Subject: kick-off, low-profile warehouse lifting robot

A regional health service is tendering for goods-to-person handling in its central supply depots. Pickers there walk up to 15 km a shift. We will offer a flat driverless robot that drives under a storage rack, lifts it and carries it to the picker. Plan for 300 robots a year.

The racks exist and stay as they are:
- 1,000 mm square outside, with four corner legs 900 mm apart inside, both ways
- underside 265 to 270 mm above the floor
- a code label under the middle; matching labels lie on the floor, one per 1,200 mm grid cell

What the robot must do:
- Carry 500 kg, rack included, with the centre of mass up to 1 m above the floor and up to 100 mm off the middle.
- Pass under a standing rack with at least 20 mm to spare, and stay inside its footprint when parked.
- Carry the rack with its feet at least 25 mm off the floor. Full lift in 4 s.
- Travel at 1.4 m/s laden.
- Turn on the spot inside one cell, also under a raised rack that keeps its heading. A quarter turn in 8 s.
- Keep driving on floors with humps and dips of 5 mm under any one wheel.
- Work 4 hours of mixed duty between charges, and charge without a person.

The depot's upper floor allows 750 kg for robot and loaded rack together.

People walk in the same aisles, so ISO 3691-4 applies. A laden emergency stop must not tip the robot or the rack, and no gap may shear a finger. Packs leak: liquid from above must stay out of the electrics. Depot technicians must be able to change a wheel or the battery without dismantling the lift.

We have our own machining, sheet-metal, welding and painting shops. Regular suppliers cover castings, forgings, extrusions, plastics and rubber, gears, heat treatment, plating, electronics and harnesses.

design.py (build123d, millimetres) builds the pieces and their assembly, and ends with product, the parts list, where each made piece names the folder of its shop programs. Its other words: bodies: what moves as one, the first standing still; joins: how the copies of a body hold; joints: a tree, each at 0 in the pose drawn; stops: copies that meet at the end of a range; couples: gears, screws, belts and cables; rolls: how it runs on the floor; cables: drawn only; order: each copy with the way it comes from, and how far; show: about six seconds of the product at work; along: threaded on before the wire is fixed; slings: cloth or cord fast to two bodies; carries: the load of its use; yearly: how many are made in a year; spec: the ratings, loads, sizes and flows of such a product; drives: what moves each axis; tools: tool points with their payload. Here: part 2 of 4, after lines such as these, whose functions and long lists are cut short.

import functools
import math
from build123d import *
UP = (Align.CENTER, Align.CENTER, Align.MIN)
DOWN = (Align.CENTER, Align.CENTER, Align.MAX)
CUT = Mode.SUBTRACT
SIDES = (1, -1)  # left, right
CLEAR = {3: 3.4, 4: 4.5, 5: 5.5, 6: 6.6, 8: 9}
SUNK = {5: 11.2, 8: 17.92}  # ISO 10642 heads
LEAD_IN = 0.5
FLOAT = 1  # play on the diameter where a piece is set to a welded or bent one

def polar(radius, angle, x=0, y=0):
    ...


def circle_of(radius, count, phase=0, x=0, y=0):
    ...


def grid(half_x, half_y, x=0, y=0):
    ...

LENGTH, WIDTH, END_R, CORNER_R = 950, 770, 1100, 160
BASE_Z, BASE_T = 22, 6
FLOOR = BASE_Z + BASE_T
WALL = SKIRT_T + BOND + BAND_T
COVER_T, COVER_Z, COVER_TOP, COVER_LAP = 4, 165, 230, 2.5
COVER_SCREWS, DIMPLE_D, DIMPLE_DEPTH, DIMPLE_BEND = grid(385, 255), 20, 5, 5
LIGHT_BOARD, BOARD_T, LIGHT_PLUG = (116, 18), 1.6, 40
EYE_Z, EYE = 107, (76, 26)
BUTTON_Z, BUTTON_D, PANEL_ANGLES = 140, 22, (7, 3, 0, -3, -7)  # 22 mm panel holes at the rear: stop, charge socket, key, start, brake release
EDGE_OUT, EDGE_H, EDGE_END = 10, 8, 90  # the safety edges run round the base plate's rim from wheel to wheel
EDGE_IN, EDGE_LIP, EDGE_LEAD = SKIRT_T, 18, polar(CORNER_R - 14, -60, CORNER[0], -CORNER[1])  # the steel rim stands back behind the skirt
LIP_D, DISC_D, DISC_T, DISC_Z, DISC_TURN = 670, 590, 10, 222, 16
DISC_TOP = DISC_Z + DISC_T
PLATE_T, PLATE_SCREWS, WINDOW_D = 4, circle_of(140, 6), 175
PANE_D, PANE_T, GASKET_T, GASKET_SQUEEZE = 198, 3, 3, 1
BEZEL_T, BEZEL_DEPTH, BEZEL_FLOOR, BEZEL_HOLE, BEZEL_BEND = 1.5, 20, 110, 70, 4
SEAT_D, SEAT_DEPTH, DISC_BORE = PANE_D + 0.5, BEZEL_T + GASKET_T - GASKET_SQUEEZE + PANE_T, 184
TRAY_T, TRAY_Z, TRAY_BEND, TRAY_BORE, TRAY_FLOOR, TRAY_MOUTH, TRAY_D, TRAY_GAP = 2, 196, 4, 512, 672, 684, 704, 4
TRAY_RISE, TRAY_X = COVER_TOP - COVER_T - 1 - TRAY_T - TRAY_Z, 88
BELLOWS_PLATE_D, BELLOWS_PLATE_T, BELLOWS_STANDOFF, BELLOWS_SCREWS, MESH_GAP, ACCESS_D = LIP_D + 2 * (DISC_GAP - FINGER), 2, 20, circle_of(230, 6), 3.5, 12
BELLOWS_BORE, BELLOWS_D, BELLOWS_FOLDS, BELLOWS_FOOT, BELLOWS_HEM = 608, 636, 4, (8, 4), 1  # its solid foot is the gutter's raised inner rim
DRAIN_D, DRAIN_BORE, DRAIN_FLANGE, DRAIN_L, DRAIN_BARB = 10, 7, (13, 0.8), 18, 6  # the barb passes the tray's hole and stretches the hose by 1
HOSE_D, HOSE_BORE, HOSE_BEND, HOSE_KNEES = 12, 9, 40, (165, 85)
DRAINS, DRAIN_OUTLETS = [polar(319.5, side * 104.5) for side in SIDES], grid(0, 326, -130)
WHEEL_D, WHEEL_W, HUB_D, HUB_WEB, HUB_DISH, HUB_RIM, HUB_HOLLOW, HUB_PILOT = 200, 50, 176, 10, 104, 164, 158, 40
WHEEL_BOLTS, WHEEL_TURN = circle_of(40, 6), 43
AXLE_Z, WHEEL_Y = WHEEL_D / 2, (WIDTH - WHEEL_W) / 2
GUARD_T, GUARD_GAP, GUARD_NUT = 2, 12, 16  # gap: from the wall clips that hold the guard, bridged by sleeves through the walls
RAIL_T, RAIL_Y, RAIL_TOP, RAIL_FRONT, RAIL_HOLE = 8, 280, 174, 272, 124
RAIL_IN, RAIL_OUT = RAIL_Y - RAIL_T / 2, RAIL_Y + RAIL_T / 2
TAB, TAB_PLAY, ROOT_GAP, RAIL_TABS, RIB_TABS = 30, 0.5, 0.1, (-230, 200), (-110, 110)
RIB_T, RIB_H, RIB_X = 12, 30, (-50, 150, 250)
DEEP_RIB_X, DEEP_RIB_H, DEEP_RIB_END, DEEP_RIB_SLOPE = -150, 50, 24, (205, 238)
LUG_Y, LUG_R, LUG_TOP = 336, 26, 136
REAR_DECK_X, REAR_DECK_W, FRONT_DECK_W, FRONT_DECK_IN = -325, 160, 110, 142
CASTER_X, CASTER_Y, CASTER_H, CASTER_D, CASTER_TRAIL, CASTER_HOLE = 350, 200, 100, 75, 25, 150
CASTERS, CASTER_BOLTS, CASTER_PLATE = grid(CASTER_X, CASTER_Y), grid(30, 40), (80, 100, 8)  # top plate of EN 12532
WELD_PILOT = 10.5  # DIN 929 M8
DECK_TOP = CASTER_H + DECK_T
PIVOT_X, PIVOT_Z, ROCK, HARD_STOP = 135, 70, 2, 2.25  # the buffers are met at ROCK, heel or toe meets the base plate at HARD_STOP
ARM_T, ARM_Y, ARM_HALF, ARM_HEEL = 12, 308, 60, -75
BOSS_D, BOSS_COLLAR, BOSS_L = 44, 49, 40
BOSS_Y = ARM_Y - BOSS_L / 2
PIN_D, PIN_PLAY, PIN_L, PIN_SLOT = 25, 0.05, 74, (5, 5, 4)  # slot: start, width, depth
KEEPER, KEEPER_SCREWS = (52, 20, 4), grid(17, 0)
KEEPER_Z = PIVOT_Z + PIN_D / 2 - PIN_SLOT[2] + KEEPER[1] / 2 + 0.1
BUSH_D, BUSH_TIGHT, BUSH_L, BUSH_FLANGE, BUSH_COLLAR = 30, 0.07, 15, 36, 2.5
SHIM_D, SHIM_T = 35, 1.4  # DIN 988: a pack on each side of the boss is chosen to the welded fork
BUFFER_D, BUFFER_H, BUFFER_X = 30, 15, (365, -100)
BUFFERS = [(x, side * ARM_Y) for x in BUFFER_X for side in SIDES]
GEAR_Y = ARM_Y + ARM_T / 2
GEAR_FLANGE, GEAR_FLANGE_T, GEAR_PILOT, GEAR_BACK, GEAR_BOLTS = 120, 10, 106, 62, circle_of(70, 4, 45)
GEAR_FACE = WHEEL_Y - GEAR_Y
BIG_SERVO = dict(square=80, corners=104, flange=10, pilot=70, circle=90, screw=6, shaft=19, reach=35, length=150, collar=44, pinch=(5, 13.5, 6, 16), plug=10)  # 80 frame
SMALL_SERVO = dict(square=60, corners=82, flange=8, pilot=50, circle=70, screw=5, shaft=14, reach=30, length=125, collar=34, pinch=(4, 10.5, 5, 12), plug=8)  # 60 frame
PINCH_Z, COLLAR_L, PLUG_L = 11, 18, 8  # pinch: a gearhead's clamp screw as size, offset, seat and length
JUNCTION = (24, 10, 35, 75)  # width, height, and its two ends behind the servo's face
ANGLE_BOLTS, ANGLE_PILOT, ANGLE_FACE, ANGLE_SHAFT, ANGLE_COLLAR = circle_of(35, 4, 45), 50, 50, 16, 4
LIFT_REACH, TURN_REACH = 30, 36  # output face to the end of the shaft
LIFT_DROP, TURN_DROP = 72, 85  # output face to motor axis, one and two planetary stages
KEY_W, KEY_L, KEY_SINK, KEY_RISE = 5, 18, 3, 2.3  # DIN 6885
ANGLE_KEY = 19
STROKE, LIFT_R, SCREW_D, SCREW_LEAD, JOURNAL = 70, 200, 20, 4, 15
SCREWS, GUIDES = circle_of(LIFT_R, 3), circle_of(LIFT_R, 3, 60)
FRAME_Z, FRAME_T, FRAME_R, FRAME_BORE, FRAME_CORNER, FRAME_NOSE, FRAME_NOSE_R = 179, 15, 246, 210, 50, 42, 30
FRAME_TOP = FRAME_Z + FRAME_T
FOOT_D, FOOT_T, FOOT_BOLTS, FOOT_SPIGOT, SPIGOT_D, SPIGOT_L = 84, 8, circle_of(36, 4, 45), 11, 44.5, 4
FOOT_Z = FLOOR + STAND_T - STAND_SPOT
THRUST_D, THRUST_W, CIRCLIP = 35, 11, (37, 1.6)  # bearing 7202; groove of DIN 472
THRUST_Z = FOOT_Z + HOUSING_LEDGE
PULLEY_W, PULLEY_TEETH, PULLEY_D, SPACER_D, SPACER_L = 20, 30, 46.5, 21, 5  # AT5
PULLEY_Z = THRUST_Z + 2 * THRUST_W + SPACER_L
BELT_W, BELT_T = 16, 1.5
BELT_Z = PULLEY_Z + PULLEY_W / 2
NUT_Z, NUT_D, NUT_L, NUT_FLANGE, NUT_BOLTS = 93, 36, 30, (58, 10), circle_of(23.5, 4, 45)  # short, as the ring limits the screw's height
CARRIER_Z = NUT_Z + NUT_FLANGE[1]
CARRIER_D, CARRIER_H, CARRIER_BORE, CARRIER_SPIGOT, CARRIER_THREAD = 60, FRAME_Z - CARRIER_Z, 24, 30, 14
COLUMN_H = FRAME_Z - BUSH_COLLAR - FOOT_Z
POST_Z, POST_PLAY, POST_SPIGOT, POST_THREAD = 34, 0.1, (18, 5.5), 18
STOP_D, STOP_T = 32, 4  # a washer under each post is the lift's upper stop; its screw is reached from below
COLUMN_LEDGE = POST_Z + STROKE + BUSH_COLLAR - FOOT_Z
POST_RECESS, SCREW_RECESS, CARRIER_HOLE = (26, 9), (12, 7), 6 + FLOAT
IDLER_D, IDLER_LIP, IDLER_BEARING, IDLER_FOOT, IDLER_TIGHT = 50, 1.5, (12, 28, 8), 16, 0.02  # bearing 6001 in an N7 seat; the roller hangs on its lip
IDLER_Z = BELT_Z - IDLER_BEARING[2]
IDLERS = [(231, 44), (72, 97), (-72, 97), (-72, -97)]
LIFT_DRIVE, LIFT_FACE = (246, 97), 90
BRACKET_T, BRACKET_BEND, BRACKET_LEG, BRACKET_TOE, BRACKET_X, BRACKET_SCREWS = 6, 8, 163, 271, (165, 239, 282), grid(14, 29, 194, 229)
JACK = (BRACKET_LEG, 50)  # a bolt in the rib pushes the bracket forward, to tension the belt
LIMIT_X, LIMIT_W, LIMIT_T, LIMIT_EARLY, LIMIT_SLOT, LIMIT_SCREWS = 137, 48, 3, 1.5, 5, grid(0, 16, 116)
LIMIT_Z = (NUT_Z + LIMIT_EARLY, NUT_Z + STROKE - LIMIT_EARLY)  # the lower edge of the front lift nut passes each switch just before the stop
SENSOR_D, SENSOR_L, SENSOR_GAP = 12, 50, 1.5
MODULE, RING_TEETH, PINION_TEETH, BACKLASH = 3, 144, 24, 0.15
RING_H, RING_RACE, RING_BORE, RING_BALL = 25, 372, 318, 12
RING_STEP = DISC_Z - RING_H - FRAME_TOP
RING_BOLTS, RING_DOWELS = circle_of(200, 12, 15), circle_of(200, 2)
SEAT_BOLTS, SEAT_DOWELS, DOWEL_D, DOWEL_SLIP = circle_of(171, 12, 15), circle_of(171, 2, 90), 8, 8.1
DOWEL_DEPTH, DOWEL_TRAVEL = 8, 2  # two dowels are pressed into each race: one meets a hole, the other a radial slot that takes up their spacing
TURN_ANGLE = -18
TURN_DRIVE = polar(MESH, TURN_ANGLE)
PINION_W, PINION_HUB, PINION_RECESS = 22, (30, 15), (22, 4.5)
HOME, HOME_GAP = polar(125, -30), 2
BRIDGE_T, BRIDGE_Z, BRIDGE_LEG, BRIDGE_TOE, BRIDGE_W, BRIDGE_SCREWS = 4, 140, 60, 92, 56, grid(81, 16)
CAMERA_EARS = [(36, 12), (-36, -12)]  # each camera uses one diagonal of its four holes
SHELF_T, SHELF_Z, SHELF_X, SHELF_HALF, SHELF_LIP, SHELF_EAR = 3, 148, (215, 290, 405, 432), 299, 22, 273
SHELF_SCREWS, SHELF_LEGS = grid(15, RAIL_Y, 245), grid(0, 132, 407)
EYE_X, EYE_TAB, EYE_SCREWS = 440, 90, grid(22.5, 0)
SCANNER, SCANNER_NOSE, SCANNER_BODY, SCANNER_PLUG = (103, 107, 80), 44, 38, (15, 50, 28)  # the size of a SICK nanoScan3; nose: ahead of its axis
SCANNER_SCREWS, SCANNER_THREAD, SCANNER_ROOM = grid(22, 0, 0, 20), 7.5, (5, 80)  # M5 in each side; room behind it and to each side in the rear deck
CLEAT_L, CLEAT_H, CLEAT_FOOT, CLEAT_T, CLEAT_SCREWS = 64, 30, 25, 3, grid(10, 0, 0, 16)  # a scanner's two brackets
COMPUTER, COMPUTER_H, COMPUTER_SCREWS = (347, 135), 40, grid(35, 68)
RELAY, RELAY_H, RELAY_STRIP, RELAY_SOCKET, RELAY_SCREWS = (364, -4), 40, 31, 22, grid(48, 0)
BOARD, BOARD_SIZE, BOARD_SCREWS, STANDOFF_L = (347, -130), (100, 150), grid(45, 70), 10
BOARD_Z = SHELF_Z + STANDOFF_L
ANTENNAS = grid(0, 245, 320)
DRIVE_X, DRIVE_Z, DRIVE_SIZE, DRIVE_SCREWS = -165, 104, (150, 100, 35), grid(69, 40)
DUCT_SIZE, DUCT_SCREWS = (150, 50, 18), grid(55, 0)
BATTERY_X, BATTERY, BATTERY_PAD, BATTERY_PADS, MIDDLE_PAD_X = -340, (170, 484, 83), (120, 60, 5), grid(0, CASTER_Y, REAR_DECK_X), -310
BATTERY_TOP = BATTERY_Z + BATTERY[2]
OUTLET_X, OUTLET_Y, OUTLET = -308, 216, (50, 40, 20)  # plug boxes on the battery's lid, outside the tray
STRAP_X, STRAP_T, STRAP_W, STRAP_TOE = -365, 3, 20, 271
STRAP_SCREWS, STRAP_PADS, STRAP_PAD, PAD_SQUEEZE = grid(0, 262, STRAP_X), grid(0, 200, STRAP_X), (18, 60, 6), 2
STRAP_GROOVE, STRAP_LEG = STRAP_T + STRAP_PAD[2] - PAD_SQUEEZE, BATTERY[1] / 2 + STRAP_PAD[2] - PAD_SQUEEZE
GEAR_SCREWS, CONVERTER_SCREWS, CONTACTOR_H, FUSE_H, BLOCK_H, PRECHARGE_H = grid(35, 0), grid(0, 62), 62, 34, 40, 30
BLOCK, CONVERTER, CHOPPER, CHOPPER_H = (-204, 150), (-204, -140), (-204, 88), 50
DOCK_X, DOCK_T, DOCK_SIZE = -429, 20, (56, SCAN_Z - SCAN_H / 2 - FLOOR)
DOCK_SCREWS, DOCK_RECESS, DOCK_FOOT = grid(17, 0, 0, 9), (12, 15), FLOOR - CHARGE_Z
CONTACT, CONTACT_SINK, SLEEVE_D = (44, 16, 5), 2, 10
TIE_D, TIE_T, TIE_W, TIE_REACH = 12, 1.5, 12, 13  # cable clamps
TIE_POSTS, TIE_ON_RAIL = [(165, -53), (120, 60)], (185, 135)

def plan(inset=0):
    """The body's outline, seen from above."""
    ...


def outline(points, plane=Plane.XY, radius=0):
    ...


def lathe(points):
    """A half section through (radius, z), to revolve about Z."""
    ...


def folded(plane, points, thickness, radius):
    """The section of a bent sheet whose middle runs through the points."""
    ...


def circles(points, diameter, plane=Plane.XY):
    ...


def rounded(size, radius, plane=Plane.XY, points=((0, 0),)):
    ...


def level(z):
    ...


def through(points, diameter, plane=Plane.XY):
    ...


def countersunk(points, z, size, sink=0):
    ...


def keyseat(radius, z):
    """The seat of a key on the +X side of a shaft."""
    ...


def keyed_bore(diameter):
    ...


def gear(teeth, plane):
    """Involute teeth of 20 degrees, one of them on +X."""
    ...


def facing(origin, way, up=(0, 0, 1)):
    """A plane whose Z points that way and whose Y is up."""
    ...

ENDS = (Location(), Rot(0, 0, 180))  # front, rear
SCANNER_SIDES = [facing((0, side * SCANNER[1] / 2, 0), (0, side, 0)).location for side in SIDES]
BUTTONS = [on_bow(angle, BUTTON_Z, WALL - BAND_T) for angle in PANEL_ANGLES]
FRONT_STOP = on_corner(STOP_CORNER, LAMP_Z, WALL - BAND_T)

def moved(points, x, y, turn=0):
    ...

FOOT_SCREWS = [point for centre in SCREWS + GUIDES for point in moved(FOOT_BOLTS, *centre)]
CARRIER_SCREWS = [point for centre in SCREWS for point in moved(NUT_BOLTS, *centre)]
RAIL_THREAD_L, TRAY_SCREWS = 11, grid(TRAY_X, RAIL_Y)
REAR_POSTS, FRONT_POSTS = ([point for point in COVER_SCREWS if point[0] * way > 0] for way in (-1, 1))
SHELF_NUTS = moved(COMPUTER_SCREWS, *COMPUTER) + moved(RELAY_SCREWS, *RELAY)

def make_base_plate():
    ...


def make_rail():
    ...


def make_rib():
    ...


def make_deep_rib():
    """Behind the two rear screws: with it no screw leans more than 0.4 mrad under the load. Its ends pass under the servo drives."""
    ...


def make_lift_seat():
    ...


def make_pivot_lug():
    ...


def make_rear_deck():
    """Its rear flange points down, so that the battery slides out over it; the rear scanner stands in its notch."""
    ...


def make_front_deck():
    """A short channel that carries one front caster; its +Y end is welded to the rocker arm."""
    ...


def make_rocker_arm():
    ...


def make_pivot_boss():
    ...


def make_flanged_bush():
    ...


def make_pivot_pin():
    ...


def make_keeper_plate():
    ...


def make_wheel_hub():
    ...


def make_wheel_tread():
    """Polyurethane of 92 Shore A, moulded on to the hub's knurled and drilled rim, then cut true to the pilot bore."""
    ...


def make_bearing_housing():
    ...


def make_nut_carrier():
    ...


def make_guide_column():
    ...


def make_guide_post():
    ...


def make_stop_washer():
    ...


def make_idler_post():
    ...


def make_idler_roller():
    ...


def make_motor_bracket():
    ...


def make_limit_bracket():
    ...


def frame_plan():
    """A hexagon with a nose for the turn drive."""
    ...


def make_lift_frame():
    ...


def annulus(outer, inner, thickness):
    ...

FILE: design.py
def make_window():
    with BuildPart() as window:
        Cylinder(PANE_D / 2, PANE_T, align=UP)
    return window.part


BEZEL_LINE = [(BEZEL_HOLE / 2, BEZEL_T / 2 - BEZEL_DEPTH), (BEZEL_FLOOR / 2, BEZEL_T / 2 - BEZEL_DEPTH), (WINDOW_D / 2, BEZEL_T / 2), (PANE_D / 2, BEZEL_T / 2)]


def make_bezel():
    with BuildPart() as bezel:
        revolve(folded(Plane.XZ, BEZEL_LINE, BEZEL_T, BEZEL_BEND), Axis.Z)
    return bezel.part


TRAY_LINE = [(TRAY_BORE / 2 - 16, TRAY_T / 2), (TRAY_FLOOR / 2, TRAY_T / 2), (TRAY_MOUTH / 2, TRAY_RISE + TRAY_T / 2), (TRAY_D / 2, TRAY_RISE + TRAY_T / 2)]


def tray_opening():
    with BuildSketch() as sketch:
        Circle(TRAY_BORE / 2)
        add(offset(frame_plan(), TRAY_GAP, mode=Mode.PRIVATE))
    return sketch.sketch


def make_guard_tray():
    """Its flange lies just under the edge of the cover's opening, and backs it. Its opening and screws lie inside the bellows."""
    with BuildPart() as tray:
        revolve(folded(Plane.XZ, TRAY_LINE, TRAY_T, TRAY_BEND), Axis.Z)
        extrude(tray_opening(), TRAY_RISE, mode=CUT)
        through(TRAY_SCREWS, CLEAR[6])
        through(DRAINS, DRAIN_D + 0.1)
    return tray.part


def make_bellows_plate():
    """Rises with the lift frame, close under the disc, and lies round the ring's and the pinion's teeth."""
    tip = lambda teeth: MODULE * (teeth + 2)
    with BuildPart() as plate:
        add(annulus(BELLOWS_PLATE_D, tip(RING_TEETH) + 2 * MESH_GAP, BELLOWS_PLATE_T))
        with BuildSketch():
            SlotCenterPoint((0, 0), TURN_DRIVE, tip(PINION_TEETH) + 2 * MESH_GAP)
        extrude(amount=BELLOWS_PLATE_T, mode=CUT)
        through(BELLOWS_SCREWS, CLEAR[5])
        through(TRAY_SCREWS, ACCESS_D)
    return plate.part


# ---------------------------------------------------------------- carriers of the electrics

def make_scanner_bracket():
    t = CLEAT_T
    with BuildPart() as bracket:
        extrude(folded(Plane.YZ, [(CLEAT_H, t / 2), (t / 2, t / 2), (t / 2, CLEAT_FOOT)], t, t), CLEAT_L / 2, both=True)
        through(SCANNER_SCREWS, 5 + FLOAT)
        through(CLEAT_SCREWS, 5 + FLOAT, Plane.XZ)
    return bracket.part


def make_camera_bridge():
    t, foot, top = BRIDGE_T, FLOOR + BRIDGE_T / 2, BRIDGE_Z + BRIDGE_T / 2
    with BuildPart() as bridge:
        middle = [(-BRIDGE_TOE, foot), (-BRIDGE_LEG, foot), (-BRIDGE_LEG, top), (BRIDGE_LEG, top), (BRIDGE_LEG, foot), (BRIDGE_TOE, foot)]
        extrude(folded(Plane.XZ, middle, t, t), BRIDGE_W / 2, both=True)
        through(BRIDGE_SCREWS, 5 + FLOAT)
        through(grid(*CAMERA_EARS[0]), 4)
    return bridge.part


SHELF_HOLES = {CLEAR[6]: SHELF_SCREWS + SHELF_LEGS, 5.4: SHELF_NUTS, 6.4: FRONT_POSTS + ANTENNAS, 4.2: moved(BOARD_SCREWS, *BOARD)}


def make_shelf():
    (ear, back, front, nose), t = SHELF_X, SHELF_T
    side, tab = SHELF_HALF - t / 2, EYE_X - t / 2
    half = [(ear, SHELF_HALF), (ear, SHELF_EAR), (back - 10, SHELF_EAR), (back, SHELF_EAR - 10)]
    bow = [(front, 152), (nose - 16, 140), (nose - 16, 92), (nose, 78)]
    with BuildPart() as shelf:
        extrude(folded(Plane.YZ.offset(ear), [(-side, SHELF_LIP), (-side, t / 2), (side, t / 2), (side, SHELF_LIP)], t, t), front - ear)
        extrude(outline(half[1:] + [(x, -y) for x, y in half[:0:-1]]), t, dir=(0, 0, 1), mode=CUT)
        extrude(outline([(x, -y) for x, y in bow] + bow[::-1]), t)
        extrude(folded(Plane.XZ, [(nose, t / 2), (tab, t / 2), (tab, EYE_Z - 12 - SHELF_Z)], t, t), EYE_TAB / 2, both=True)
        for diameter, points in SHELF_HOLES.items():
            through(points, diameter)
        through(moved(EYE_SCREWS, 0, EYE_Z - SHELF_Z), CLEAR[3], Plane.YZ)
    return shelf.part


def make_battery_strap():
    t = STRAP_T
    leg, top = STRAP_LEG + t / 2, BATTERY_TOP - DECK_TOP - t / 2
    with BuildPart() as strap:
        middle = [(-STRAP_TOE, t / 2), (-leg, t / 2), (-leg, top), (leg, top), (leg, t / 2), (STRAP_TOE, t / 2)]
        extrude(folded(Plane.YZ, middle, t, t), STRAP_W / 2, both=True)
        through([(0, y) for _, y in STRAP_SCREWS], CLEAR[6])
    return strap.part


def make_battery_pad():
    with BuildPart() as pad:
        extrude(rounded(BATTERY_PAD, 8), BATTERY_PAD[2])
    return pad.part


def make_strap_pad():
    with BuildPart() as pad:
        extrude(rounded(STRAP_PAD, 4), STRAP_PAD[2])
    return pad.part


def make_charge_block():
    """Stands on the base plate; the origin lies behind the middle of its contact."""
    top = DOCK_FOOT + DOCK_SIZE[1]
    with BuildPart() as block:
        extrude(rounded(DOCK_SIZE, 2, points=[(0, top - DOCK_SIZE[1] / 2)]), DOCK_T)
        extrude(rounded((CONTACT[0] + 0.5, CONTACT[1] + 0.5), 4.5, level(DOCK_T)), -CONTACT_SINK, mode=CUT)
        through([(0, 0)], SLEEVE_D + 0.2)
        with Locations(*[Pos(x, top, z) * Rot(-90, 0, 0) for x, z in DOCK_SCREWS]):
            CounterBoreHole(CLEAR[5] / 2, DOCK_RECESS[0] / 2, DOCK_RECESS[1])
    return block.part


def make_charge_contact():
    with BuildPart() as contact:
        extrude(rounded(CONTACT, 5), CONTACT[2])
        countersunk([(0, 0)], CONTACT[2], 5)
    return contact.part


def make_control_board():
    with BuildPart() as board:
        extrude(rounded(BOARD_SIZE, 3), BOARD_T)
        through(BOARD_SCREWS, 3.2)
    return board.part


# ---------------------------------------------------------------- bought units, by their outer sizes

def stack(*steps):
    """A half section of solid steps (diameter, from z, to z)."""
    points = [point for d, low, high in steps for point in ((d / 2, low), (d / 2, high))]
    return lathe([(0, steps[0][1]), *points, (0, steps[-1][2])])


def cropped_square(side, corners, plane, turn=0):
    with BuildSketch(plane) as sketch:
        Rectangle(side, side)
        if turn:
            Rectangle(corners, corners, rotation=turn, mode=Mode.INTERSECT)
        else:
            Circle(corners / 2, mode=Mode.INTERSECT)
    return sketch.sketch


def servo_bolts(servo):
    return circle_of(servo["circle"] / 2, 4, 45)


def servo_case(servo):
    """Flange, stator, brake and encoder cap, with the junction box on +Y."""
    square, length, flange = servo["square"], servo["length"], servo["flange"]
    waist, (box_w, box_h, box_from, box_to) = servo["circle"] - 2 * servo["screw"], JUNCTION
    with BuildPart() as case:
        extrude(cropped_square(square, servo["corners"], Plane.XY), -flange)
        through(servo_bolts(servo), CLEAR[servo["screw"]])
        Cylinder((servo["pilot"] - PIN_PLAY) / 2, 3, align=UP)
        extrude(cropped_square(square, waist, level(-flange), 45), flange + 53 - length)
        extrude(cropped_square(square - 2, waist - 2, level(53 - length), 45), -30)
        extrude(circles([(0, 0)], square - 10, level(23 - length)), -23)
        chamfer(case.edges().group_by(Axis.Z)[0], 2)
        with Locations((0, square / 2 - 2, -box_from)):
            Box(box_w, box_h + 2, box_to - box_from, align=(Align.CENTER, Align.MIN, Align.MAX))
        revolve(stack((square / 2 + 1, 59 - length, -flange), (servo["shaft"] + 0.1, -flange, 3)), Axis.Z, mode=CUT)
    return case.part


def servo_rotor(servo):
    with BuildPart() as rotor:
        revolve(stack((servo["square"] / 2, 59.1 - servo["length"], -servo["flange"] - 0.1), (servo["shaft"], -servo["flange"] - 0.1, servo["reach"])), Axis.Z)
        chamfer(rotor.edges().group_by(Axis.Z)[-1], LEAD_IN)
    return rotor.part


def pinch_place(servo, y):
    """A place on the axis of the clamp screw, in the servo's frame."""
    return Pos(servo["pinch"][1], y, PINCH_Z) * Rot(-90, 0, 0)


def inlet(drop):
    """Where the servo sits on a right-angle gearhead."""
    return facing((ANGLE_FACE, 0, -drop), (-1, 0, 0), (0, 0, -1))


def make_wheel_gearhead():
    """Planetary wheel gearhead: crossed-roller bearing, square flange, ring gear and motor adapter."""
    with BuildPart() as housing:
        revolve(stack((96, 22 - GEAR_BACK, -ARM_T), (GEAR_PILOT - 0.1, -ARM_T, 0), (112, 0, GEAR_FACE - 2)), Axis.Z)
        extrude(rounded((GEAR_FLANGE, GEAR_FLANGE), 10), GEAR_FLANGE_T)
        extrude(cropped_square(BIG_SERVO["square"], BIG_SERVO["corners"], level(-GEAR_BACK)), 22)
        through(GEAR_BOLTS, CLEAR[8])
        revolve(stack((BIG_SERVO["pilot"], -GEAR_BACK, 3.5 - GEAR_BACK), (BIG_SERVO["collar"] + 0.2, 3.5 - GEAR_BACK, COLLAR_L + 0.5 - GEAR_BACK),
                      (36.1, COLLAR_L + 0.5 - GEAR_BACK, -24), (70.1, -24, 19.9), (96.1, 19.9, GEAR_FACE)), Axis.Z, mode=CUT)
        extrude(circles(servo_bolts(BIG_SERVO), 6, level(-GEAR_BACK)), 14, mode=CUT)
        extrude(circles([(0, 0)], BIG_SERVO["plug"], Plane(Pos(0, 0, -GEAR_BACK) * pinch_place(BIG_SERVO, 0))), GEAR_FLANGE, mode=CUT)
    return housing.part


def make_wheel_carrier():
    with BuildPart() as carrier:
        revolve(stack((70, -23, 20), (96, 20, GEAR_FACE), (HUB_PILOT - PIN_PLAY, GEAR_FACE, GEAR_FACE + HUB_WEB - 1)), Axis.Z)
        chamfer(carrier.edges().group_by(Axis.Z)[-1], LEAD_IN)
        extrude(circles([(0, 0)], 26, level(GEAR_FACE + 2)), HUB_WEB, mode=CUT)
        extrude(circles(WHEEL_BOLTS, 8, level(GEAR_FACE)), -18, mode=CUT)
        extrude(circles([(0, 0)], 15, level(-23)), 21, mode=CUT)
    return carrier.part


def clamp_hub(servo, outer, length, sun=0):
    """A gearhead's input shaft, with the slit collar that grips the servo's shaft."""
    size, _, seat, _ = servo["pinch"]
    with BuildPart() as hub:
        revolve(stack((servo["collar"], 4, COLLAR_L), (outer, COLLAR_L, length), *([(14, length, length + sun)] if sun else [])), Axis.Z)
        Cylinder(servo["shaft"] / 2, servo["reach"] + 1, align=UP, mode=CUT)
        Box(servo["collar"], 1.5, COLLAR_L + 6, align=(Align.MIN, Align.CENTER, Align.MIN), mode=CUT)
        extrude(circles([(0, 0)], size, Plane(pinch_place(servo, 0))), -outer, mode=CUT)
        extrude(circles([(0, 0)], CLEAR[size], Plane(pinch_place(servo, 0))), seat, mode=CUT)
        extrude(circles([(0, 0)], 2 * size - 0.5, Plane(pinch_place(servo, seat))), outer, mode=CUT)
    return hub.part


def angle_gearhead(drop):
    """Right-angle planetary gearhead: output along +Z, servo on +X."""
    square, face = SMALL_SERVO["square"], inlet(drop)
    with BuildPart() as housing:
        revolve(stack((square - 2, -drop, 0), (ANGLE_PILOT - PIN_PLAY, 0, 3)), Axis.Z)
        extrude(cropped_square(square, SMALL_SERVO["corners"], Plane.XY), -12)
        extrude(rounded((square, square), 4, level(-drop)), square / 2, both=True)
        extrude(cropped_square(square, SMALL_SERVO["corners"], face), COLLAR_L)
        extrude(circles([(0, 0)], square - 4, face), ANGLE_FACE - square / 2)
        extrude(circles(ANGLE_BOLTS, 5), -12, mode=CUT)
        extrude(circles(servo_bolts(SMALL_SERVO), 5, face), 12, mode=CUT)
        for diameter, depth in ((SMALL_SERVO["pilot"], 3.5), (SMALL_SERVO["collar"] + 0.2, COLLAR_L + 0.5), (26.1, ANGLE_FACE)):
            extrude(circles([(0, 0)], diameter, face), depth, mode=CUT)
        extrude(circles([(0, 0)], SMALL_SERVO["plug"], Plane(face.location * pinch_place(SMALL_SERVO, 0))), square, mode=CUT)
        revolve(stack((18.1, -drop - 20.1, -30.1), (40.2, -30.1, -9.9), (20.1, -9.9, 3)), Axis.Z, mode=CUT)
    return housing.part


def angle_output(drop, reach):
    with BuildPart() as shaft:
        revolve(stack((18, -drop - 20, -30), (40, -30, -10), (20, -10, ANGLE_COLLAR), (ANGLE_SHAFT - 0.02, ANGLE_COLLAR, reach)), Axis.Z)
        chamfer(shaft.edges().group_by(Axis.Z)[-1], LEAD_IN)
        extrude(keyseat(ANGLE_SHAFT / 2, ANGLE_KEY), KEY_W, mode=CUT)
        extrude(circles([(0, 0)], 5, level(reach)), -12.5, mode=CUT)
    return shaft.part


def make_key():
    with BuildPart() as key:
        extrude(keyseat(0, 0), KEY_W)
    return key.part


def make_lift_screw():
    shoulder = PULLEY_Z + PULLEY_W
    with BuildPart() as screw:
        revolve(stack((JOURNAL, THRUST_Z - 9, shoulder), (SCREW_D, shoulder, NUT_Z + NUT_L + STROKE + 2)), Axis.Z)
        chamfer(screw.edges().group_by(Axis.Z)[0], LEAD_IN)
        extrude(keyseat(JOURNAL / 2, BELT_Z), KEY_W, mode=CUT)
    return screw.part


def make_lift_nut():
    with BuildPart() as nut:
        revolve(stack((NUT_FLANGE[0], 0, NUT_FLANGE[1]), (NUT_D - PIN_PLAY, NUT_FLANGE[1], NUT_L)), Axis.Z)
        through([(0, 0)], SCREW_D + 0.1)
        through(NUT_BOLTS, CLEAR[6])
    return nut.part


def outer_ring(inner, outer, width):
    """A bearing's outer ring with its balls and seals."""
    seal = (inner + outer) / 4 + 1
    with BuildPart() as ring:
        revolve(lathe([(inner / 2, 0.4), (seal, 0.4), (seal, 0), (outer / 2, 0), (outer / 2, width), (seal, width), (seal, width - 0.4), (inner / 2, width - 0.4)]), Axis.Z)
    return ring.part


def make_circlip():
    with BuildPart() as clip:
        add(annulus(CIRCLIP[0], 30, 1.5))
        Box(CIRCLIP[0], 7, 3, align=(Align.MIN, Align.CENTER, Align.CENTER), mode=CUT)
    return clip.part


def make_locknut():
    with BuildPart() as nut:
        add(annulus(25, JOURNAL, 7))
        extrude(circles(circle_of(10, 2), 2.5), 4, mode=CUT)
    return nut.part


def pulley(bore, on_motor=False):
    """The motor's pulley has no flange at its free end, so that it drops into the belt."""
    with BuildPart() as wheel:
        Cylinder(PULLEY_D / 2, PULLEY_W, align=UP)
        through(circle_of(PULLEY_D / 2 + 0.3, PULLEY_TEETH), 3)
        extrude(circles([(0, 0)], 52), 1.5)
        if not on_motor:
            extrude(circles([(0, 0)], 52, level(PULLEY_W)), -1.5)
        extrude(keyed_bore(bore), PULLEY_W, both=True, mode=CUT)
        if on_motor:
            extrude(circles([(0, PULLEY_W / 2)], 5, Plane.YZ), PULLEY_D, mode=CUT)
    return wheel.part


# The belt's way, anticlockwise: each wheel with the side that the belt passes it on (1 teeth, -1 back)
BELT_WAY = [(SCREWS[0], 1), (IDLERS[0], -1), (LIFT_DRIVE, 1), (IDLERS[1], -1), (IDLERS[2], -1), (SCREWS[1], 1), (SCREWS[2], 1), (IDLERS[3], -1)]


def belt_line(depth):
    """The region inside the line that runs at that depth in the belt's back."""
    wheels = [(centre, PULLEY_D / 2 + depth if way > 0 else depth - BELT_T - IDLER_D / 2) for centre, way in BELT_WAY]
    spans = list(zip(wheels, wheels[1:] + wheels[:1]))
    normals = [math.degrees(math.atan2(b[1] - a[1], b[0] - a[0]) - math.acos((r - s) / math.dist(a, b))) for (a, r), (b, s) in spans]
    with BuildSketch() as sketch:
        with BuildLine():
            for k, ((a, r), (b, s)) in enumerate(spans):
                wrap = math.copysign(math.copysign(1, r) * (normals[k] - normals[k - 1]) % 360, r)
                ThreePointArc(*[polar(r, normals[k - 1] + share * wrap, *a) for share in (0, 0.5, 1)])
                Line(polar(r, normals[k], *a), polar(s, normals[k], *b))
        make_face()
    return sketch.sketch


def make_belt():
    """The belt's back; its teeth lie in the pulleys' grooves"""
    with BuildPart() as belt:
        with BuildSketch():
            add(belt_line(BELT_T))
            add(belt_line(0), mode=CUT)
        extrude(amount=BELT_W / 2, both=True)
    return belt.part


RING_PHASE = (TURN_ANGLE - DISC_TURN) * RING_TEETH / PINION_TEETH  # turns the pinion into mesh
PINION_TURN = TURN_ANGLE + 180 + 180 / PINION_TEETH + RING_PHASE


def make_gear_ring():
    with BuildPart() as ring:
        extrude(gear(RING_TEETH, Plane.XY), RING_H)
        through([(0, 0)], RING_RACE + 0.1)
        extrude(circles([(0, 0)], RING_RACE + RING_BALL + 0.1, level((RING_H - RING_STEP) / 2)), RING_BALL / 2 + 0.02, both=True, mode=CUT)
        extrude(circles(RING_BOLTS, 8, level(RING_H)), -18, mode=CUT)
        extrude(circles(RING_DOWELS, DOWEL_D, level(RING_H)), -DOWEL_DEPTH, mode=CUT)
    return ring.part


def make_seat_ring():
    with BuildPart() as ring:
        Cylinder(RING_RACE / 2, RING_H, align=UP)
        extrude(circles([(0, 0)], RING_RACE + RING_BALL, level((RING_H + RING_STEP) / 2)), RING_BALL / 2, both=True)
        through([(0, 0)], RING_BORE)
        with Locations(*[(x, y, RING_H) for x, y in SEAT_BOLTS]):
            CounterBoreHole(CLEAR[8] / 2, 7.5, 9)
        extrude(circles(SEAT_DOWELS, DOWEL_D), DOWEL_DEPTH, mode=CUT)
    return ring.part


def make_caster_plate():
    with BuildPart() as plate:
        extrude(rounded(CASTER_PLATE, 8, level(CASTER_H)), -CASTER_PLATE[2])
        extrude(circles([(0, 0)], 70, level(CASTER_H)), -16)
        through(CASTER_BOLTS, CLEAR[8])
        extrude(circles([(0, 0)], 40.1, level(CASTER_H - 16)), 12, mode=CUT)
    return plate.part


def make_caster_fork():
    axle = (-CASTER_TRAIL, CASTER_D / 2)
    with BuildPart() as fork:
        revolve(stack((66, CASTER_D + 3, CASTER_H - 16.1), (40, CASTER_H - 16.1, CASTER_H - 4.1)), Axis.Z)
        extrude(outline([(axle[0] - 14, axle[1] - 12), (axle[0] + 14, axle[1] - 12), (28, CASTER_D + 3), (-30, CASTER_D + 3)], Plane.XZ), 7.5, both=True)
        through([axle], 15.1, Plane.XZ)
    return fork.part


def make_caster_wheels():
    with BuildPart() as wheels:
        revolve(stack((CASTER_D, -33, -8), (15, -8, 8), (CASTER_D, 8, 33)), Axis.Z)
        fillet(wheels.edges().filter_by(GeomType.CIRCLE).filter_by(lambda e: e.radius > 30), 3)
    return wheels.part


def stud_on(sketch, height, size, length):
    """A body with a threaded stud under it."""
    with BuildPart() as part:
        extrude(sketch, height)
        Cylinder(size / 2, length, align=DOWN)
    return part.part


def make_buffer():
    return stud_on(circles([(0, 0)], BUFFER_D), BUFFER_H, 8, BASE_T)


def hexagon(across):
    with BuildSketch() as sketch:
        RegularPolygon(across / 2, 6, major_radius=False)
    return sketch.sketch


def standoff(length):
    with BuildPart() as post:
        add(stud_on(hexagon(10), length, 5, 6))
        extrude(circles([(0, 0)], 5, level(length)), -12, mode=CUT)
    return post.part


def make_antenna():
    with BuildPart() as antenna:
        add(stud_on(hexagon(13), 8, 5, 6))
        with Locations((0, 0, 8)):
            Cone(6, 4.5, 54, align=UP)
        fillet(antenna.edges().group_by(Axis.Z)[-1], 4)
    return antenna.part


def module(foot, holes, size, body, height, plugs=()):
    """A boxed unit on a 3 mm foot, with its sockets as (x, y, z, length, width, height)."""
    with BuildPart() as unit:
        extrude(rounded(foot, 3), 3)
        extrude(rounded(body, min(3, body[0] / 4)) if len(body) == 2 else circles([(0, 0)], body[0]), height)
        for x, y, z, *box in plugs:
            with Locations((x, y, z)):
                Box(*box)
        extrude(circles(holes, CLEAR[size]), 3, mode=CUT)
    return unit.part


def make_servo_drive():
    length, width, height = DRIVE_SIZE
    plugs = [(length / 2 - 8, 0, 19, 12, 64, 22), (-length / 2 + 8, 0, 19, 12, 64, 22), (0, width / 2 + 4, 19, 110, 8, 22), (0, 38, height + 4, 30, 16, 8)]
    return module(DRIVE_SIZE, DRIVE_SCREWS, 5, (length - 26, width), height, plugs)


def make_contactor():
    """Its studs lie under a clip-on cover."""
    return module((80, 22), GEAR_SCREWS, 4, (54,), CONTACTOR_H - 16, [(0, 0, CONTACTOR_H - 8, 50, 30, 16)])


def make_fuse_holder():
    """Fuse and studs lie under a clip-on cover."""
    return module((80, 24), GEAR_SCREWS, 4, (56, 24), FUSE_H - 14, [(0, 0, FUSE_H - 7, 50, 20, 14)])


def make_precharge_relay():
    return module((80, 30), GEAR_SCREWS, 4, (56, 30), PRECHARGE_H)


def make_distribution_block():
    return module((80, 30), GEAR_SCREWS, 4, (58, 30), BLOCK_H)


def make_converter():
    return module((70, 136), CONVERTER_SCREWS, 4, (70, 110), 34, [(0, side * 42, 37, 30, 12, 6) for side in SIDES])


def make_computer():
    with BuildPart() as computer:
        add(module((96, 148), COMPUTER_SCREWS, 4, (96, 124), COMPUTER_H, [(-50, 0, 18, 6, 96, 14), (50, 0, 18, 6, 96, 14), (0, -64, 20, 44, 6, 14)]))
        with Locations(*[(x, 0, COMPUTER_H) for x in range(-40, 41, 8)]):
            Box(4, 124, 8, align=DOWN, mode=CUT)
    return computer.part


def make_brake_chopper():
    with BuildPart() as chopper:
        add(module((80, 76), GEAR_SCREWS, 4, (58, 76), CHOPPER_H))
        with Locations(*[(x, -12, CHOPPER_H) for x in range(-24, 25, 8)]):
            Box(4, 52, 10, align=DOWN, mode=CUT)
    return chopper.part


def make_safety_relay():
    """Terminal strips on top; in its rear face the sockets for the front scanner and the wheels' encoders."""
    plugs = [plug for side in SIDES for plug in ((0, side * RELAY_STRIP, RELAY_H - 3, 76, 14, 6), (-44, side * RELAY_SOCKET, 20, 6, 24, 14))]
    return module((106, 84), RELAY_SCREWS, 4, (84, 84), RELAY_H - 6, plugs)


def make_scanner():
    """Housing, optics hood, the spine behind it and the system plug. It looks along +X."""
    (length, _, height), back = SCANNER, SCANNER_NOSE - SCANNER[0]
    with BuildPart() as scanner:
        extrude(rounded(SCANNER, 12, points=[(back + length / 2, 0)]), SCANNER_BODY)
        with Locations((0, 0, SCANNER_BODY)):
            Cone(SCANNER_NOSE - 6, SCANNER_NOSE - 1, height - SCANNER_BODY, align=UP)
        extrude(rounded((30, 50), 6, points=[(back + 15, 0)]), height)
        with Locations((back - SCANNER_PLUG[0] / 2, 0, SCANNER_BODY / 2)):
            Box(*SCANNER_PLUG)
        for side in SCANNER_SIDES:
            extrude(circles(SCANNER_SCREWS, 5, Plane(side)), -SCANNER_THREAD, mode=CUT)
    return scanner.part


def make_bellows():
    (width, foot), bore, cloth = BELLOWS_FOOT, BELLOWS_BORE / 2, 4
    height, depth = FRAME_TOP + BELLOWS_STANDOFF - TRAY_Z - TRAY_T, (BELLOWS_D - BELLOWS_BORE) / 2 - cloth
    folds = [(bore + depth * (k % 2), foot + (height - BELLOWS_HEM - foot) * k / (2 * BELLOWS_FOLDS)) for k in range(2 * BELLOWS_FOLDS + 1)]
    with BuildPart() as bellows:
        revolve(lathe([(bore, 0), (bore + width, 0), (bore + width, foot), *[(r + cloth, z) for r, z in folds],
                       (bore + width, height - BELLOWS_HEM), (bore + width, height), (bore, height), *folds[::-1]]), Axis.Z)
    return bellows.part


def make_drain_nipple():
    bore, stem, barb, (flange, flange_t) = DRAIN_BORE / 2, HOSE_BORE / 2, DRAIN_D / 2, DRAIN_FLANGE
    with BuildPart() as nipple:
        revolve(lathe([(bore, -DRAIN_L), (stem - 0.3, -DRAIN_L), (barb, DRAIN_BARB - DRAIN_L), (stem, DRAIN_BARB - DRAIN_L), (stem, -TRAY_T),
                       (barb, -TRAY_T), (barb, 0), (flange / 2, 0), (flange / 2, flange_t), (bore, flange_t)]), Axis.Z)
    return nipple.part


def make_drain_hose():
    """From under the tray, past the rocker's tail and out through the base plate."""
    reach, top = math.dist(DRAINS[0], DRAIN_OUTLETS[0]), TRAY_Z - 2
    with BuildPart() as hose:
        with BuildLine(Plane.XZ) as way:
            FilletPolyline((0, top), (0, HOSE_KNEES[0]), (reach, HOSE_KNEES[1]), (reach, BASE_Z), radius=HOSE_BEND)
        with BuildSketch(level(top)):
            Circle(HOSE_D / 2)
            Circle(HOSE_BORE / 2, mode=CUT)
        sweep(path=way.line)
    return hose.part


def make_safety_edge():
    """A rubber switching strip; its lip is stuck under the base plate's rim."""
    with BuildPart() as edge:
        extrude(level(FLOOR - EDGE_H) * plan(-EDGE_OUT), EDGE_H)
        fillet(edge.edges().filter_by(Plane.XY), 3)
        extrude(level(BASE_Z) * plan(EDGE_IN), BASE_T, mode=CUT)
        extrude(plan(EDGE_LIP), FLOOR, mode=CUT)
        split(bisect_by=Plane.YZ.offset(EDGE_END))
    return edge.part


def make_code_camera():
    with BuildPart() as camera:
        add(module((86, 44), grid(*CAMERA_EARS[0]), 4, (44, 44), 40, [(0, 24, 20, 14, 6, 12), (0, -24, 20, 14, 6, 12)]))
        revolve(lathe([(0, 40), (30, 40), (30, 50), (14, 50), (12, 46), (10, 46), (10, 54), (8, 54), (8, 52), (0, 52)]), Axis.Z)
        for x, y in circle_of(22, 12):  # the ring light's lamps
            with Locations((x, y, 50)):
                Cylinder(2.5, 2, align=UP)
    return camera.part

def make_depth_camera():
    with BuildPart() as camera:
        extrude(rounded((90, 25), 10), 25)
        extrude(rounded((EYE[0] - 2, EYE[1] - 2), 10, level(25)), 4)
        extrude(circles([(-25, 0), (-8, 0), (25, 0)], 9, level(29)), -1.5, mode=CUT)
        extrude(circles(EYE_SCREWS, 3), 6, mode=CUT)
    return camera.part


def make_battery():
    """The strap lies in a groove across its lid; two hollows in its rear face are the grips."""
    length, width, height = BATTERY
    with BuildPart() as battery:
        Box(*BATTERY, align=UP)
        fillet(battery.edges(), 3)
        with Locations((STRAP_X - BATTERY_X, 0, height)):
            Box(STRAP_W + TAB_PLAY, width, STRAP_GROOVE, align=DOWN, mode=CUT)
        with Locations(*[(x, y, height) for x, y in grid(0, OUTLET_Y, OUTLET_X - BATTERY_X)]):
            Box(*OUTLET, align=UP)
        extrude(rounded((90, 26), 10, Plane.YZ.offset(-length / 2), grid(170, 0, 0, height - 24)), 20, mode=CUT)
    return battery.part


def make_cable_clamp():
    centre = [(TIE_REACH, TIE_D / 2 + TIE_T)]
    with BuildPart() as clamp:
        with BuildSketch(Plane.XZ):
            add(circles(centre, TIE_D + 2 * TIE_T))
            with Locations((-TIE_W / 2, 0)):
                Rectangle(TIE_REACH + TIE_W / 2 + 1, TIE_T, align=(Align.MIN, Align.MIN))
            add(circles(centre, TIE_D), mode=CUT)
        extrude(amount=TIE_W / 2, both=True)
        through([(0, 0)], CLEAR[5])
    return clamp.part


def make_duct():
    length, width, height = DUCT_SIZE
    with BuildPart() as duct:
        Box(length, width, height, align=UP)
        with Locations((0, 0, 2)):
            Box(length, width - 4, height, align=UP, mode=CUT)
        with Locations(*[(x, 0, 8) for x in range(-50, 51, 25)]):
            Box(8, width, height, align=UP, mode=CUT)
        through(DUCT_SCREWS, CLEAR[5])
    return duct.part


def make_sensor():
    with BuildPart() as sensor:
        revolve(stack((8, -SENSOR_L, 5 - SENSOR_L), (SENSOR_D, 5 - SENSOR_L, 0)), Axis.Z)
    return sensor.part


def make_button_body():
    with BuildPart() as body:
        revolve(stack((20, -32, -14), (BUTTON_D, -14, 0), (30, 0, 6)), Axis.Z)
        extrude(circles([(0, 0)], 16.1, level(6)), -12, mode=CUT)
    return body.part


def make_charge_socket():
    with BuildPart() as socket:
        revolve(stack((20, -32, -14), (BUTTON_D, -14, 0), (30, 0, 4), (26, 4, 11)), Axis.Z)
        fillet(socket.edges().group_by(Axis.Z)[-1], 2)
    return socket.part


def button_cap(diameter, low, high):
    with BuildPart() as cap:
        revolve(stack((16, -2, low), (diameter, low, high)), Axis.Z)
        fillet(cap.edges().group_by(Axis.Z)[-1], (high - low) / 2)
    return cap.part


# ---------------------------------------------------------------- standard fasteners

def hex_key(size):
    return {3: 2.5, 4: 3, 5: 4, 6: 5, 8: 6}[size]


def cap_screw(size, length):
    head = {3: 5.5, 4: 7, 5: 8.5, 6: 10, 8: 13}[size]
    with BuildPart() as screw:
        revolve(lathe([(0, -length), (size / 2 - 0.5, -length), (size / 2, 0.5 - length), (size / 2, 0), (head / 2, 0), (head / 2, 0.9 * size), (0.45 * head, size), (0, size)]), Axis.Z)
        extrude(level(size) * hexagon(hex_key(size)), -0.55 * size, mode=CUT)
    return screw.part


def button_screw(size, length):
    head, high = {3: 5.7, 5: 9.5, 8: 14}[size], 0.55 * size
    with BuildPart() as screw:
        revolve(lathe([(0, -length), (size / 2 - 0.5, -length), (size / 2, 0.5 - length), (size / 2, 0), (head / 2, 0), (head / 2, 0.15 * high), (0.45 * head, 0.4 * high), (0.22 * head, high), (0, high)]), Axis.Z)
        extrude(level(high) * hexagon({3: 2, 5: 3, 8: 5}[size]), -0.6 * high, mode=CUT)
    return screw.part


def sunk_screw(size, length):
    with BuildPart() as screw:
        revolve(lathe([(0, -length), (size / 2 - 0.5, -length), (size / 2, 0.5 - length), (size / 2, (size - SUNK[size]) / 2), (SUNK[size] / 2, 0), (0, 0)]), Axis.Z)
        extrude(hexagon(hex_key(size) - 1), -0.44 * size, mode=CUT)
    return screw.part


def hex_bolt(size, across, height, length):
    with BuildPart() as bolt:
        add(stud_on(hexagon(across), height, size, length))
        chamfer(bolt.edges().group_by(Axis.Z)[0], 0.6)
    return bolt.part


def set_screw(size, length):
    with BuildPart() as screw:
        Cylinder(size / 2, length, align=DOWN)
        chamfer(screw.edges().group_by(Axis.Z)[0], 0.6)
        extrude(hexagon(size / 2), -4, mode=CUT)
    return screw.part


def bored(bore, *steps):
    with BuildPart() as part:
        revolve(stack(*steps), Axis.Z)
        through([(0, 0)], bore)
    return part.part


def make_tapping_screw():
    with BuildPart() as screw:
        revolve(lathe([(0, -9.5), (0.3, -9.5), (1.45, -7.2), (1.45, 0), (2.75, 0), (2.75, 1.4), (1.8, 2.4), (0, 2.4)]), Axis.Z)
    return screw.part


def make_dowel():
    with BuildPart() as dowel:
        Cylinder(DOWEL_D / 2, 2 * DOWEL_DEPTH, align=UP)
        chamfer(dowel.edges().filter_by(GeomType.CIRCLE), 0.8)
    return dowel.part


def hex_nut(size, across, height):
    with BuildPart() as nut:
        extrude(hexagon(across), height)
        through([(0, 0)], size)
    return nut.part


def make_insert_nut():
    with BuildPart() as nut:
        add(hex_nut(5, 8, 4.7))
        with Locations((0, 0, 4.7)):
            Cone(3.75, 3.2, 1.5, align=UP)
        through([(0, 0)], 5)
    return nut.part


def make_weld_nut():
    with BuildPart() as nut:
        extrude(hexagon(14), 6.5)
        Cylinder(WELD_PILOT / 2 - 0.1, 0.9, align=DOWN)
        through([(0, 0)], 8)
    return nut.part


# ---------------------------------------------------------------- places

def at(points, z=0):
    return [Pos(x, y, z) for x, y in points]


def on(places, points=((0, 0),), z=0, flip=False):
    """Places on each of the given places; flipped ones point their Z the other way."""
    return [place * Pos(x, y, z) * Rot(180 * flip, 0, 0) for place in places for x, y in points]


def upright(y, thickness, x=0):
    return [Pos(x, side * y + thickness / 2, 0) * Rot(90, 0, 0) for side in SIDES]


def outward(x, y, z):
    return [facing((x, side * y, z), (0, side, 0)).location for side in SIDES]


def inward(x, y, z):
    return [facing((x, side * y, z), (0, -side, 0)).location for side in SIDES]


def copies(places, piece):
    return [place * piece for place in places]


GEARHEADS = outward(0, GEAR_Y, AXLE_Z)
WHEEL_SERVOS = on(GEARHEADS, z=-GEAR_BACK)
CARRIERS = [place * Rot(0, 0, WHEEL_TURN) for place in GEARHEADS]
WHEELS = on(CARRIERS, z=GEAR_FACE)
WHEEL_GUARDS = outward(0, WIDTH / 2 - WALL + GUARD_GAP, AXLE_Z)
KEEPERS = outward(PIVOT_X, LUG_Y + RAIL_T / 2, KEEPER_Z)
BUSHES = outward(PIVOT_X, BOSS_Y, PIVOT_Z) + inward(PIVOT_X, BOSS_Y + BOSS_L, PIVOT_Z)
DRIVES = inward(DRIVE_X, RAIL_IN, DRIVE_Z)
DUCTS = at(grid(0, RAIL_Y), RAIL_TOP)
LIFT_GEARHEAD = Plane((*LIFT_DRIVE, LIFT_FACE), (0, 1, 0), (0, 0, -1)).location
LIFT_SERVO = facing((LIFT_DRIVE[0], LIFT_DRIVE[1] + ANGLE_FACE, LIFT_FACE + LIFT_DROP), (0, -1, 0), (0, 0, -1)).location
TURN_GEARHEAD = Pos(*TURN_DRIVE, FRAME_Z) * Rot(0, 0, -90)
TURN_SERVO = facing((TURN_DRIVE[0], TURN_DRIVE[1] - ANGLE_FACE, FRAME_Z - TURN_DROP), (0, 1, 0), (-1, 0, 0)).location
INLETS = [LIFT_GEARHEAD * inlet(LIFT_DROP).location, TURN_GEARHEAD * inlet(TURN_DROP).location]
TURN_SHAFT = Pos(*TURN_DRIVE, FRAME_Z) * Rot(0, 0, PINION_TURN)
PINION_SEAT = ANGLE_COLLAR + PINION_HUB[1] + PINION_W - PINION_RECESS[1]
DISC = Rot(0, 0, DISC_TURN)
SEAT_Z = DISC_TOP - SEAT_DEPTH
CAMERAS = [Pos(0, 0, BRIDGE_Z + BRIDGE_T), Pos(0, 0, BRIDGE_Z) * Rot(180, 0, 0)]
LIMITS = [facing((LIFT_R - CARRIER_D / 2 - SENSOR_GAP, 0, z), (1, 0, 0)).location for z in LIMIT_Z]
LIMIT_SEAT = LIMIT_X - (LIFT_R - CARRIER_D / 2 - SENSOR_GAP)
HOME_Z = DISC_Z - 6 - HOME_GAP
EYE_PLACE = facing((EYE_X, 0, EYE_Z), (1, 0, 0)).location
HOSES = [Pos(x, y) * Rot(0, 0, math.degrees(math.atan2(v - y, u - x))) for (x, y), (u, v) in zip(DRAINS, DRAIN_OUTLETS)]
DIMPLE_Z = COVER_TOP - DIMPLE_DEPTH
BUTTON_PLACES = [ENDS[1] * plane.location for plane in BUTTONS] + [FRONT_STOP.location]
REAR_STOP, SOCKET, KEY_SWITCH, START_BUTTON, RELEASE_BUTTON, CORNER_STOP = BUTTON_PLACES
BOARD_PLACE = Pos(*BOARD, BOARD_Z)
BELLOWS_PLATE_Z, DOCK_SEAT = FRAME_TOP + BELLOWS_STANDOFF, FLOOR + DOCK_SIZE[1] - DOCK_RECESS[1]
TIES = [Pos(x, y, SHELF_Z) * Rot(0, 0, math.copysign(90, -y)) for x, y in TIE_POSTS] + [Pos(TIE_ON_RAIL[0], -RAIL_IN, TIE_ON_RAIL[1]) * Rot(-90, 0, 0)]

if __name__ == "__main__":
    assembly = Compound(children=[
        Pos(0, 0, BASE_Z) * make_base_plate(),  # Base plate-1
        *copies(upright(RAIL_Y, RAIL_T), make_rail()),  # Rail
        *copies([Plane.YZ.offset(x - RIB_T / 2).location for x in RIB_X], make_rib()),  # Rib
        Plane.YZ.offset(DEEP_RIB_X - RIB_T / 2).location * make_deep_rib(),  # Deep rib-1
        *copies(at(SCREWS + GUIDES, FLOOR), make_lift_seat()),  # Lift seat
        *copies(upright(LUG_Y, RAIL_T, PIVOT_X), make_pivot_lug()),  # Pivot lug
        Pos(REAR_DECK_X, 0, CASTER_H) * make_rear_deck(),  # Rear deck-1
        *copies(upright(ARM_Y, ARM_T), make_rocker_arm()),  # Rocker arm
        *copies(outward(PIVOT_X, BOSS_Y, PIVOT_Z), make_pivot_boss()),  # Pivot boss
        *copies([Pos(CASTER_X, side * CASTER_Y, CASTER_H) * end for side, end in zip(SIDES, ENDS)], make_front_deck()),  # Front deck
        *copies(BUSHES + on(at(GUIDES, FOOT_Z + COLUMN_LEDGE)) + on(at(GUIDES, FOOT_Z + COLUMN_H), flip=True), make_flanged_bush()),  # Flanged bush
        *copies(on(BUSHES, z=-BUSH_COLLAR - SHIM_T - 0.1), annulus(SHIM_D, PIN_D + 0.1, SHIM_T)),  # Pivot shim
        *copies(inward(PIVOT_X, LUG_Y + RAIL_T / 2 + PIN_SLOT[0] + PIN_SLOT[1] - 0.5, PIVOT_Z), make_pivot_pin()),  # Pivot pin
        *copies(KEEPERS, make_keeper_plate()),  # Keeper plate
        *copies(on(KEEPERS, KEEPER_SCREWS, KEEPER[2]), cap_screw(6, 12)),  # Keeper screw
        *copies(at(BUFFERS, FLOOR), make_buffer()),  # Rocker buffer
        *copies(at(CASTERS), make_caster_plate()),  # Caster plate
        *copies(at(CASTERS), make_caster_fork()),  # Caster fork
        *copies([Pos(x - CASTER_TRAIL, y, CASTER_D / 2) * Rot(90, 0, 0) for x, y in CASTERS], make_caster_wheels()),  # Caster wheels
        *copies(on(at(CASTERS[:2]), CASTER_BOLTS, DECK_TOP), make_weld_nut()),  # Weld nut
        *copies(on(at(CASTERS[:2]), CASTER_BOLTS, CASTER_H - CASTER_PLATE[2], True), cap_screw(8, 20)),  # Caster screw
        *copies(on(at(CASTERS[2:]), CASTER_BOLTS, CASTER_H - CASTER_PLATE[2], True), cap_screw(8, 14)),  # Rear caster screw

        *copies(GEARHEADS, make_wheel_gearhead()),  # Wheel gearhead
        *copies(CARRIERS, make_wheel_carrier()),  # Wheel gearhead output
        *copies(WHEEL_SERVOS, clamp_hub(BIG_SERVO, 36, GEAR_BACK - 24, 21)),  # Wheel gearhead input
        *copies([place * pinch_place(BIG_SERVO, BIG_SERVO["pinch"][2]) for place in WHEEL_SERVOS], cap_screw(5, 16)),  # Wheel clamp screw
        *copies([place * pinch_place(BIG_SERVO, BIG_SERVO["square"] / 2) for place in WHEEL_SERVOS], set_screw(BIG_SERVO["plug"], PLUG_L)),  # Wheel access plug
        *copies(WHEEL_SERVOS, servo_case(BIG_SERVO)),  # Wheel servo
        *copies(WHEEL_SERVOS, servo_rotor(BIG_SERVO)),  # Wheel servo rotor
        *copies(on(WHEEL_SERVOS, servo_bolts(BIG_SERVO), -BIG_SERVO["flange"], True), cap_screw(6, 20)),  # Wheel servo screw
        *copies(on(GEARHEADS, GEAR_BOLTS, GEAR_FLANGE_T), cap_screw(8, 20)),  # Gearhead screw
        *copies(WHEELS, make_wheel_hub()),  # Wheel hub
        *copies(WHEELS, make_wheel_tread()),  # Wheel tread
        *copies(on(WHEELS, WHEEL_BOLTS, HUB_WEB), cap_screw(8, 25)),  # Wheel bolt

        *copies(at(SCREWS, FOOT_Z), make_bearing_housing()),  # Bearing housing
        *copies(at(FOOT_SCREWS, FOOT_Z + FOOT_T), cap_screw(6, 16)),  # Foot screw
        *copies(at(SCREWS, THRUST_Z) + at(SCREWS, THRUST_Z + THRUST_W), annulus(22, JOURNAL, THRUST_W)),  # Thrust bearing inner
        *copies(at(SCREWS, THRUST_Z) + at(SCREWS, THRUST_Z + THRUST_W), outer_ring(22.1, THRUST_D, THRUST_W)),  # Thrust bearing outer
        *copies(at(SCREWS, THRUST_Z + 2 * THRUST_W), make_circlip()),  # Circlip
        *copies(at(SCREWS, THRUST_Z - 7), make_locknut()),  # Locknut
        *copies(at(SCREWS), make_lift_screw()),  # Lift screw
        *copies(at(SCREWS, NUT_Z), make_lift_nut()),  # Lift nut
        *copies(at(SCREWS, PULLEY_Z - SPACER_L), annulus(SPACER_D, JOURNAL + 0.1, SPACER_L)),  # Pulley spacer
        *copies(at(SCREWS, PULLEY_Z), pulley(JOURNAL + 0.02)),  # Screw pulley
        *copies(on(at(SCREWS), [(JOURNAL / 2, 0)], BELT_Z) + on([LIFT_GEARHEAD, TURN_SHAFT], [(ANGLE_SHAFT / 2, 0)], ANGLE_KEY), make_key()),  # Key
        *copies(at(SCREWS, CARRIER_Z), make_nut_carrier()),  # Nut carrier
        *copies(on(at(CARRIER_SCREWS, NUT_Z), flip=True) + at(CARRIER_SCREWS, FRAME_TOP - SCREW_RECESS[1]), cap_screw(6, 20)),  # Carrier screw
        *copies(at(GUIDES, FOOT_Z), make_guide_column()),  # Guide column
        *copies(at(GUIDES, POST_Z), make_guide_post()),  # Guide post
        *copies(at(GUIDES, FRAME_TOP - POST_RECESS[1]), annulus(24, 8.4, 2)),  # Post washer
        *copies(at(GUIDES, FRAME_TOP - POST_RECESS[1] + 2), button_screw(8, 16)),  # Post screw
        *copies(at(GUIDES, POST_Z - STOP_T), make_stop_washer()),  # Stop washer
        *copies(on(at(GUIDES, POST_Z - STOP_T), flip=True), button_screw(8, 16)),  # Stop screw
        *copies(at(IDLERS, FLOOR), make_idler_post()),  # Idler post
        *copies(at(IDLERS, IDLER_Z), make_idler_roller()),  # Idler roller
        *copies(at(IDLERS, IDLER_Z) + at(IDLERS, BELT_Z), annulus(17.1, IDLER_BEARING[0], IDLER_BEARING[2])),  # Idler bearing inner
        *copies(at(IDLERS, IDLER_Z) + at(IDLERS, BELT_Z), outer_ring(17.2, *IDLER_BEARING[1:])),  # Idler bearing outer
        *copies(at(IDLERS, BELT_Z + IDLER_BEARING[2]), annulus(17, 6.4, 3)),  # Idler washer
        *copies(at(IDLERS, BELT_Z + IDLER_BEARING[2] + 3), cap_screw(6, 60)),  # Idler screw
        Pos(0, 0, BELT_Z) * make_belt(),  # Belt-1
        make_motor_bracket(),  # Motor bracket-1
        facing((BRACKET_X[0] - 4, *JACK), (1, 0, 0)).location * hex_bolt(6, 10, 4, 16),  # Jack bolt-1
        *copies(at(BRACKET_SCREWS, FLOOR + BRACKET_T), annulus(12, 6.4, 1.6)),  # Bracket washer
        *copies(at(BRACKET_SCREWS, FLOOR + BRACKET_T + 1.6), cap_screw(6, 14)),  # Bracket screw
        LIFT_GEARHEAD * angle_gearhead(LIFT_DROP),  # Lift gearhead-1
        LIFT_GEARHEAD * angle_output(LIFT_DROP, LIFT_REACH),  # Lift gearhead output-1
        INLETS[0] * clamp_hub(SMALL_SERVO, 26, ANGLE_FACE - 10),  # Lift gearhead input-1
        LIFT_GEARHEAD * Pos(0, 0, LIFT_REACH - PULLEY_W) * pulley(ANGLE_SHAFT, True),  # Motor pulley-1
        LIFT_GEARHEAD * Pos(ANGLE_SHAFT / 2 + KEY_W - KEY_SINK + 10, 0, LIFT_REACH - PULLEY_W / 2) * Rot(0, 90, 0) * set_screw(5, 10),  # Pulley set screw-1
        *copies([place * pinch_place(SMALL_SERVO, SMALL_SERVO["pinch"][2]) for place in INLETS], cap_screw(4, 12)),  # Small clamp screw
        *copies([place * pinch_place(SMALL_SERVO, SMALL_SERVO["square"] / 2) for place in INLETS], set_screw(SMALL_SERVO["plug"], PLUG_L)),  # Small access plug
        *copies([LIFT_SERVO, TURN_SERVO], servo_case(SMALL_SERVO)),  # Small servo
        *copies([LIFT_SERVO, TURN_SERVO], servo_rotor(SMALL_SERVO)),  # Small servo rotor
        *copies(on([LIFT_SERVO, TURN_SERVO], servo_bolts(SMALL_SERVO), -SMALL_SERVO["flange"], True), cap_screw(5, 16)),  # Small servo screw
        *copies(on([LIFT_GEARHEAD], ANGLE_BOLTS, BRACKET_T), button_screw(5, 16)),  # Lift gearhead screw
        *copies(on([TURN_GEARHEAD], ANGLE_BOLTS, FRAME_T - SCREW_RECESS[1]), cap_screw(5, 16)),  # Angle gearhead screw
        make_limit_bracket(),  # Limit bracket-1
        *copies(LIMITS + at([HOME], HOME_Z), make_sensor()),  # Inductive switch
        *copies(on(LIMITS, z=LIMIT_SEAT) + at([HOME], FRAME_TOP) + on(LIMITS, z=LIMIT_SEAT - LIMIT_T, flip=True) + on(at([HOME], FRAME_Z), flip=True), hex_nut(SENSOR_D, 18, 6)),  # Switch nut

        Pos(0, 0, FRAME_Z) * make_lift_frame(),  # Lift frame-1
        Pos(0, 0, FRAME_TOP) * make_seat_ring(),  # Slewing ring inner-1
        DISC * Pos(0, 0, DISC_Z - RING_H) * make_gear_ring(),  # Slewing ring outer-1
        *copies(at(SEAT_BOLTS, FRAME_TOP + RING_H - 9), cap_screw(8, 30)),  # Ring screw
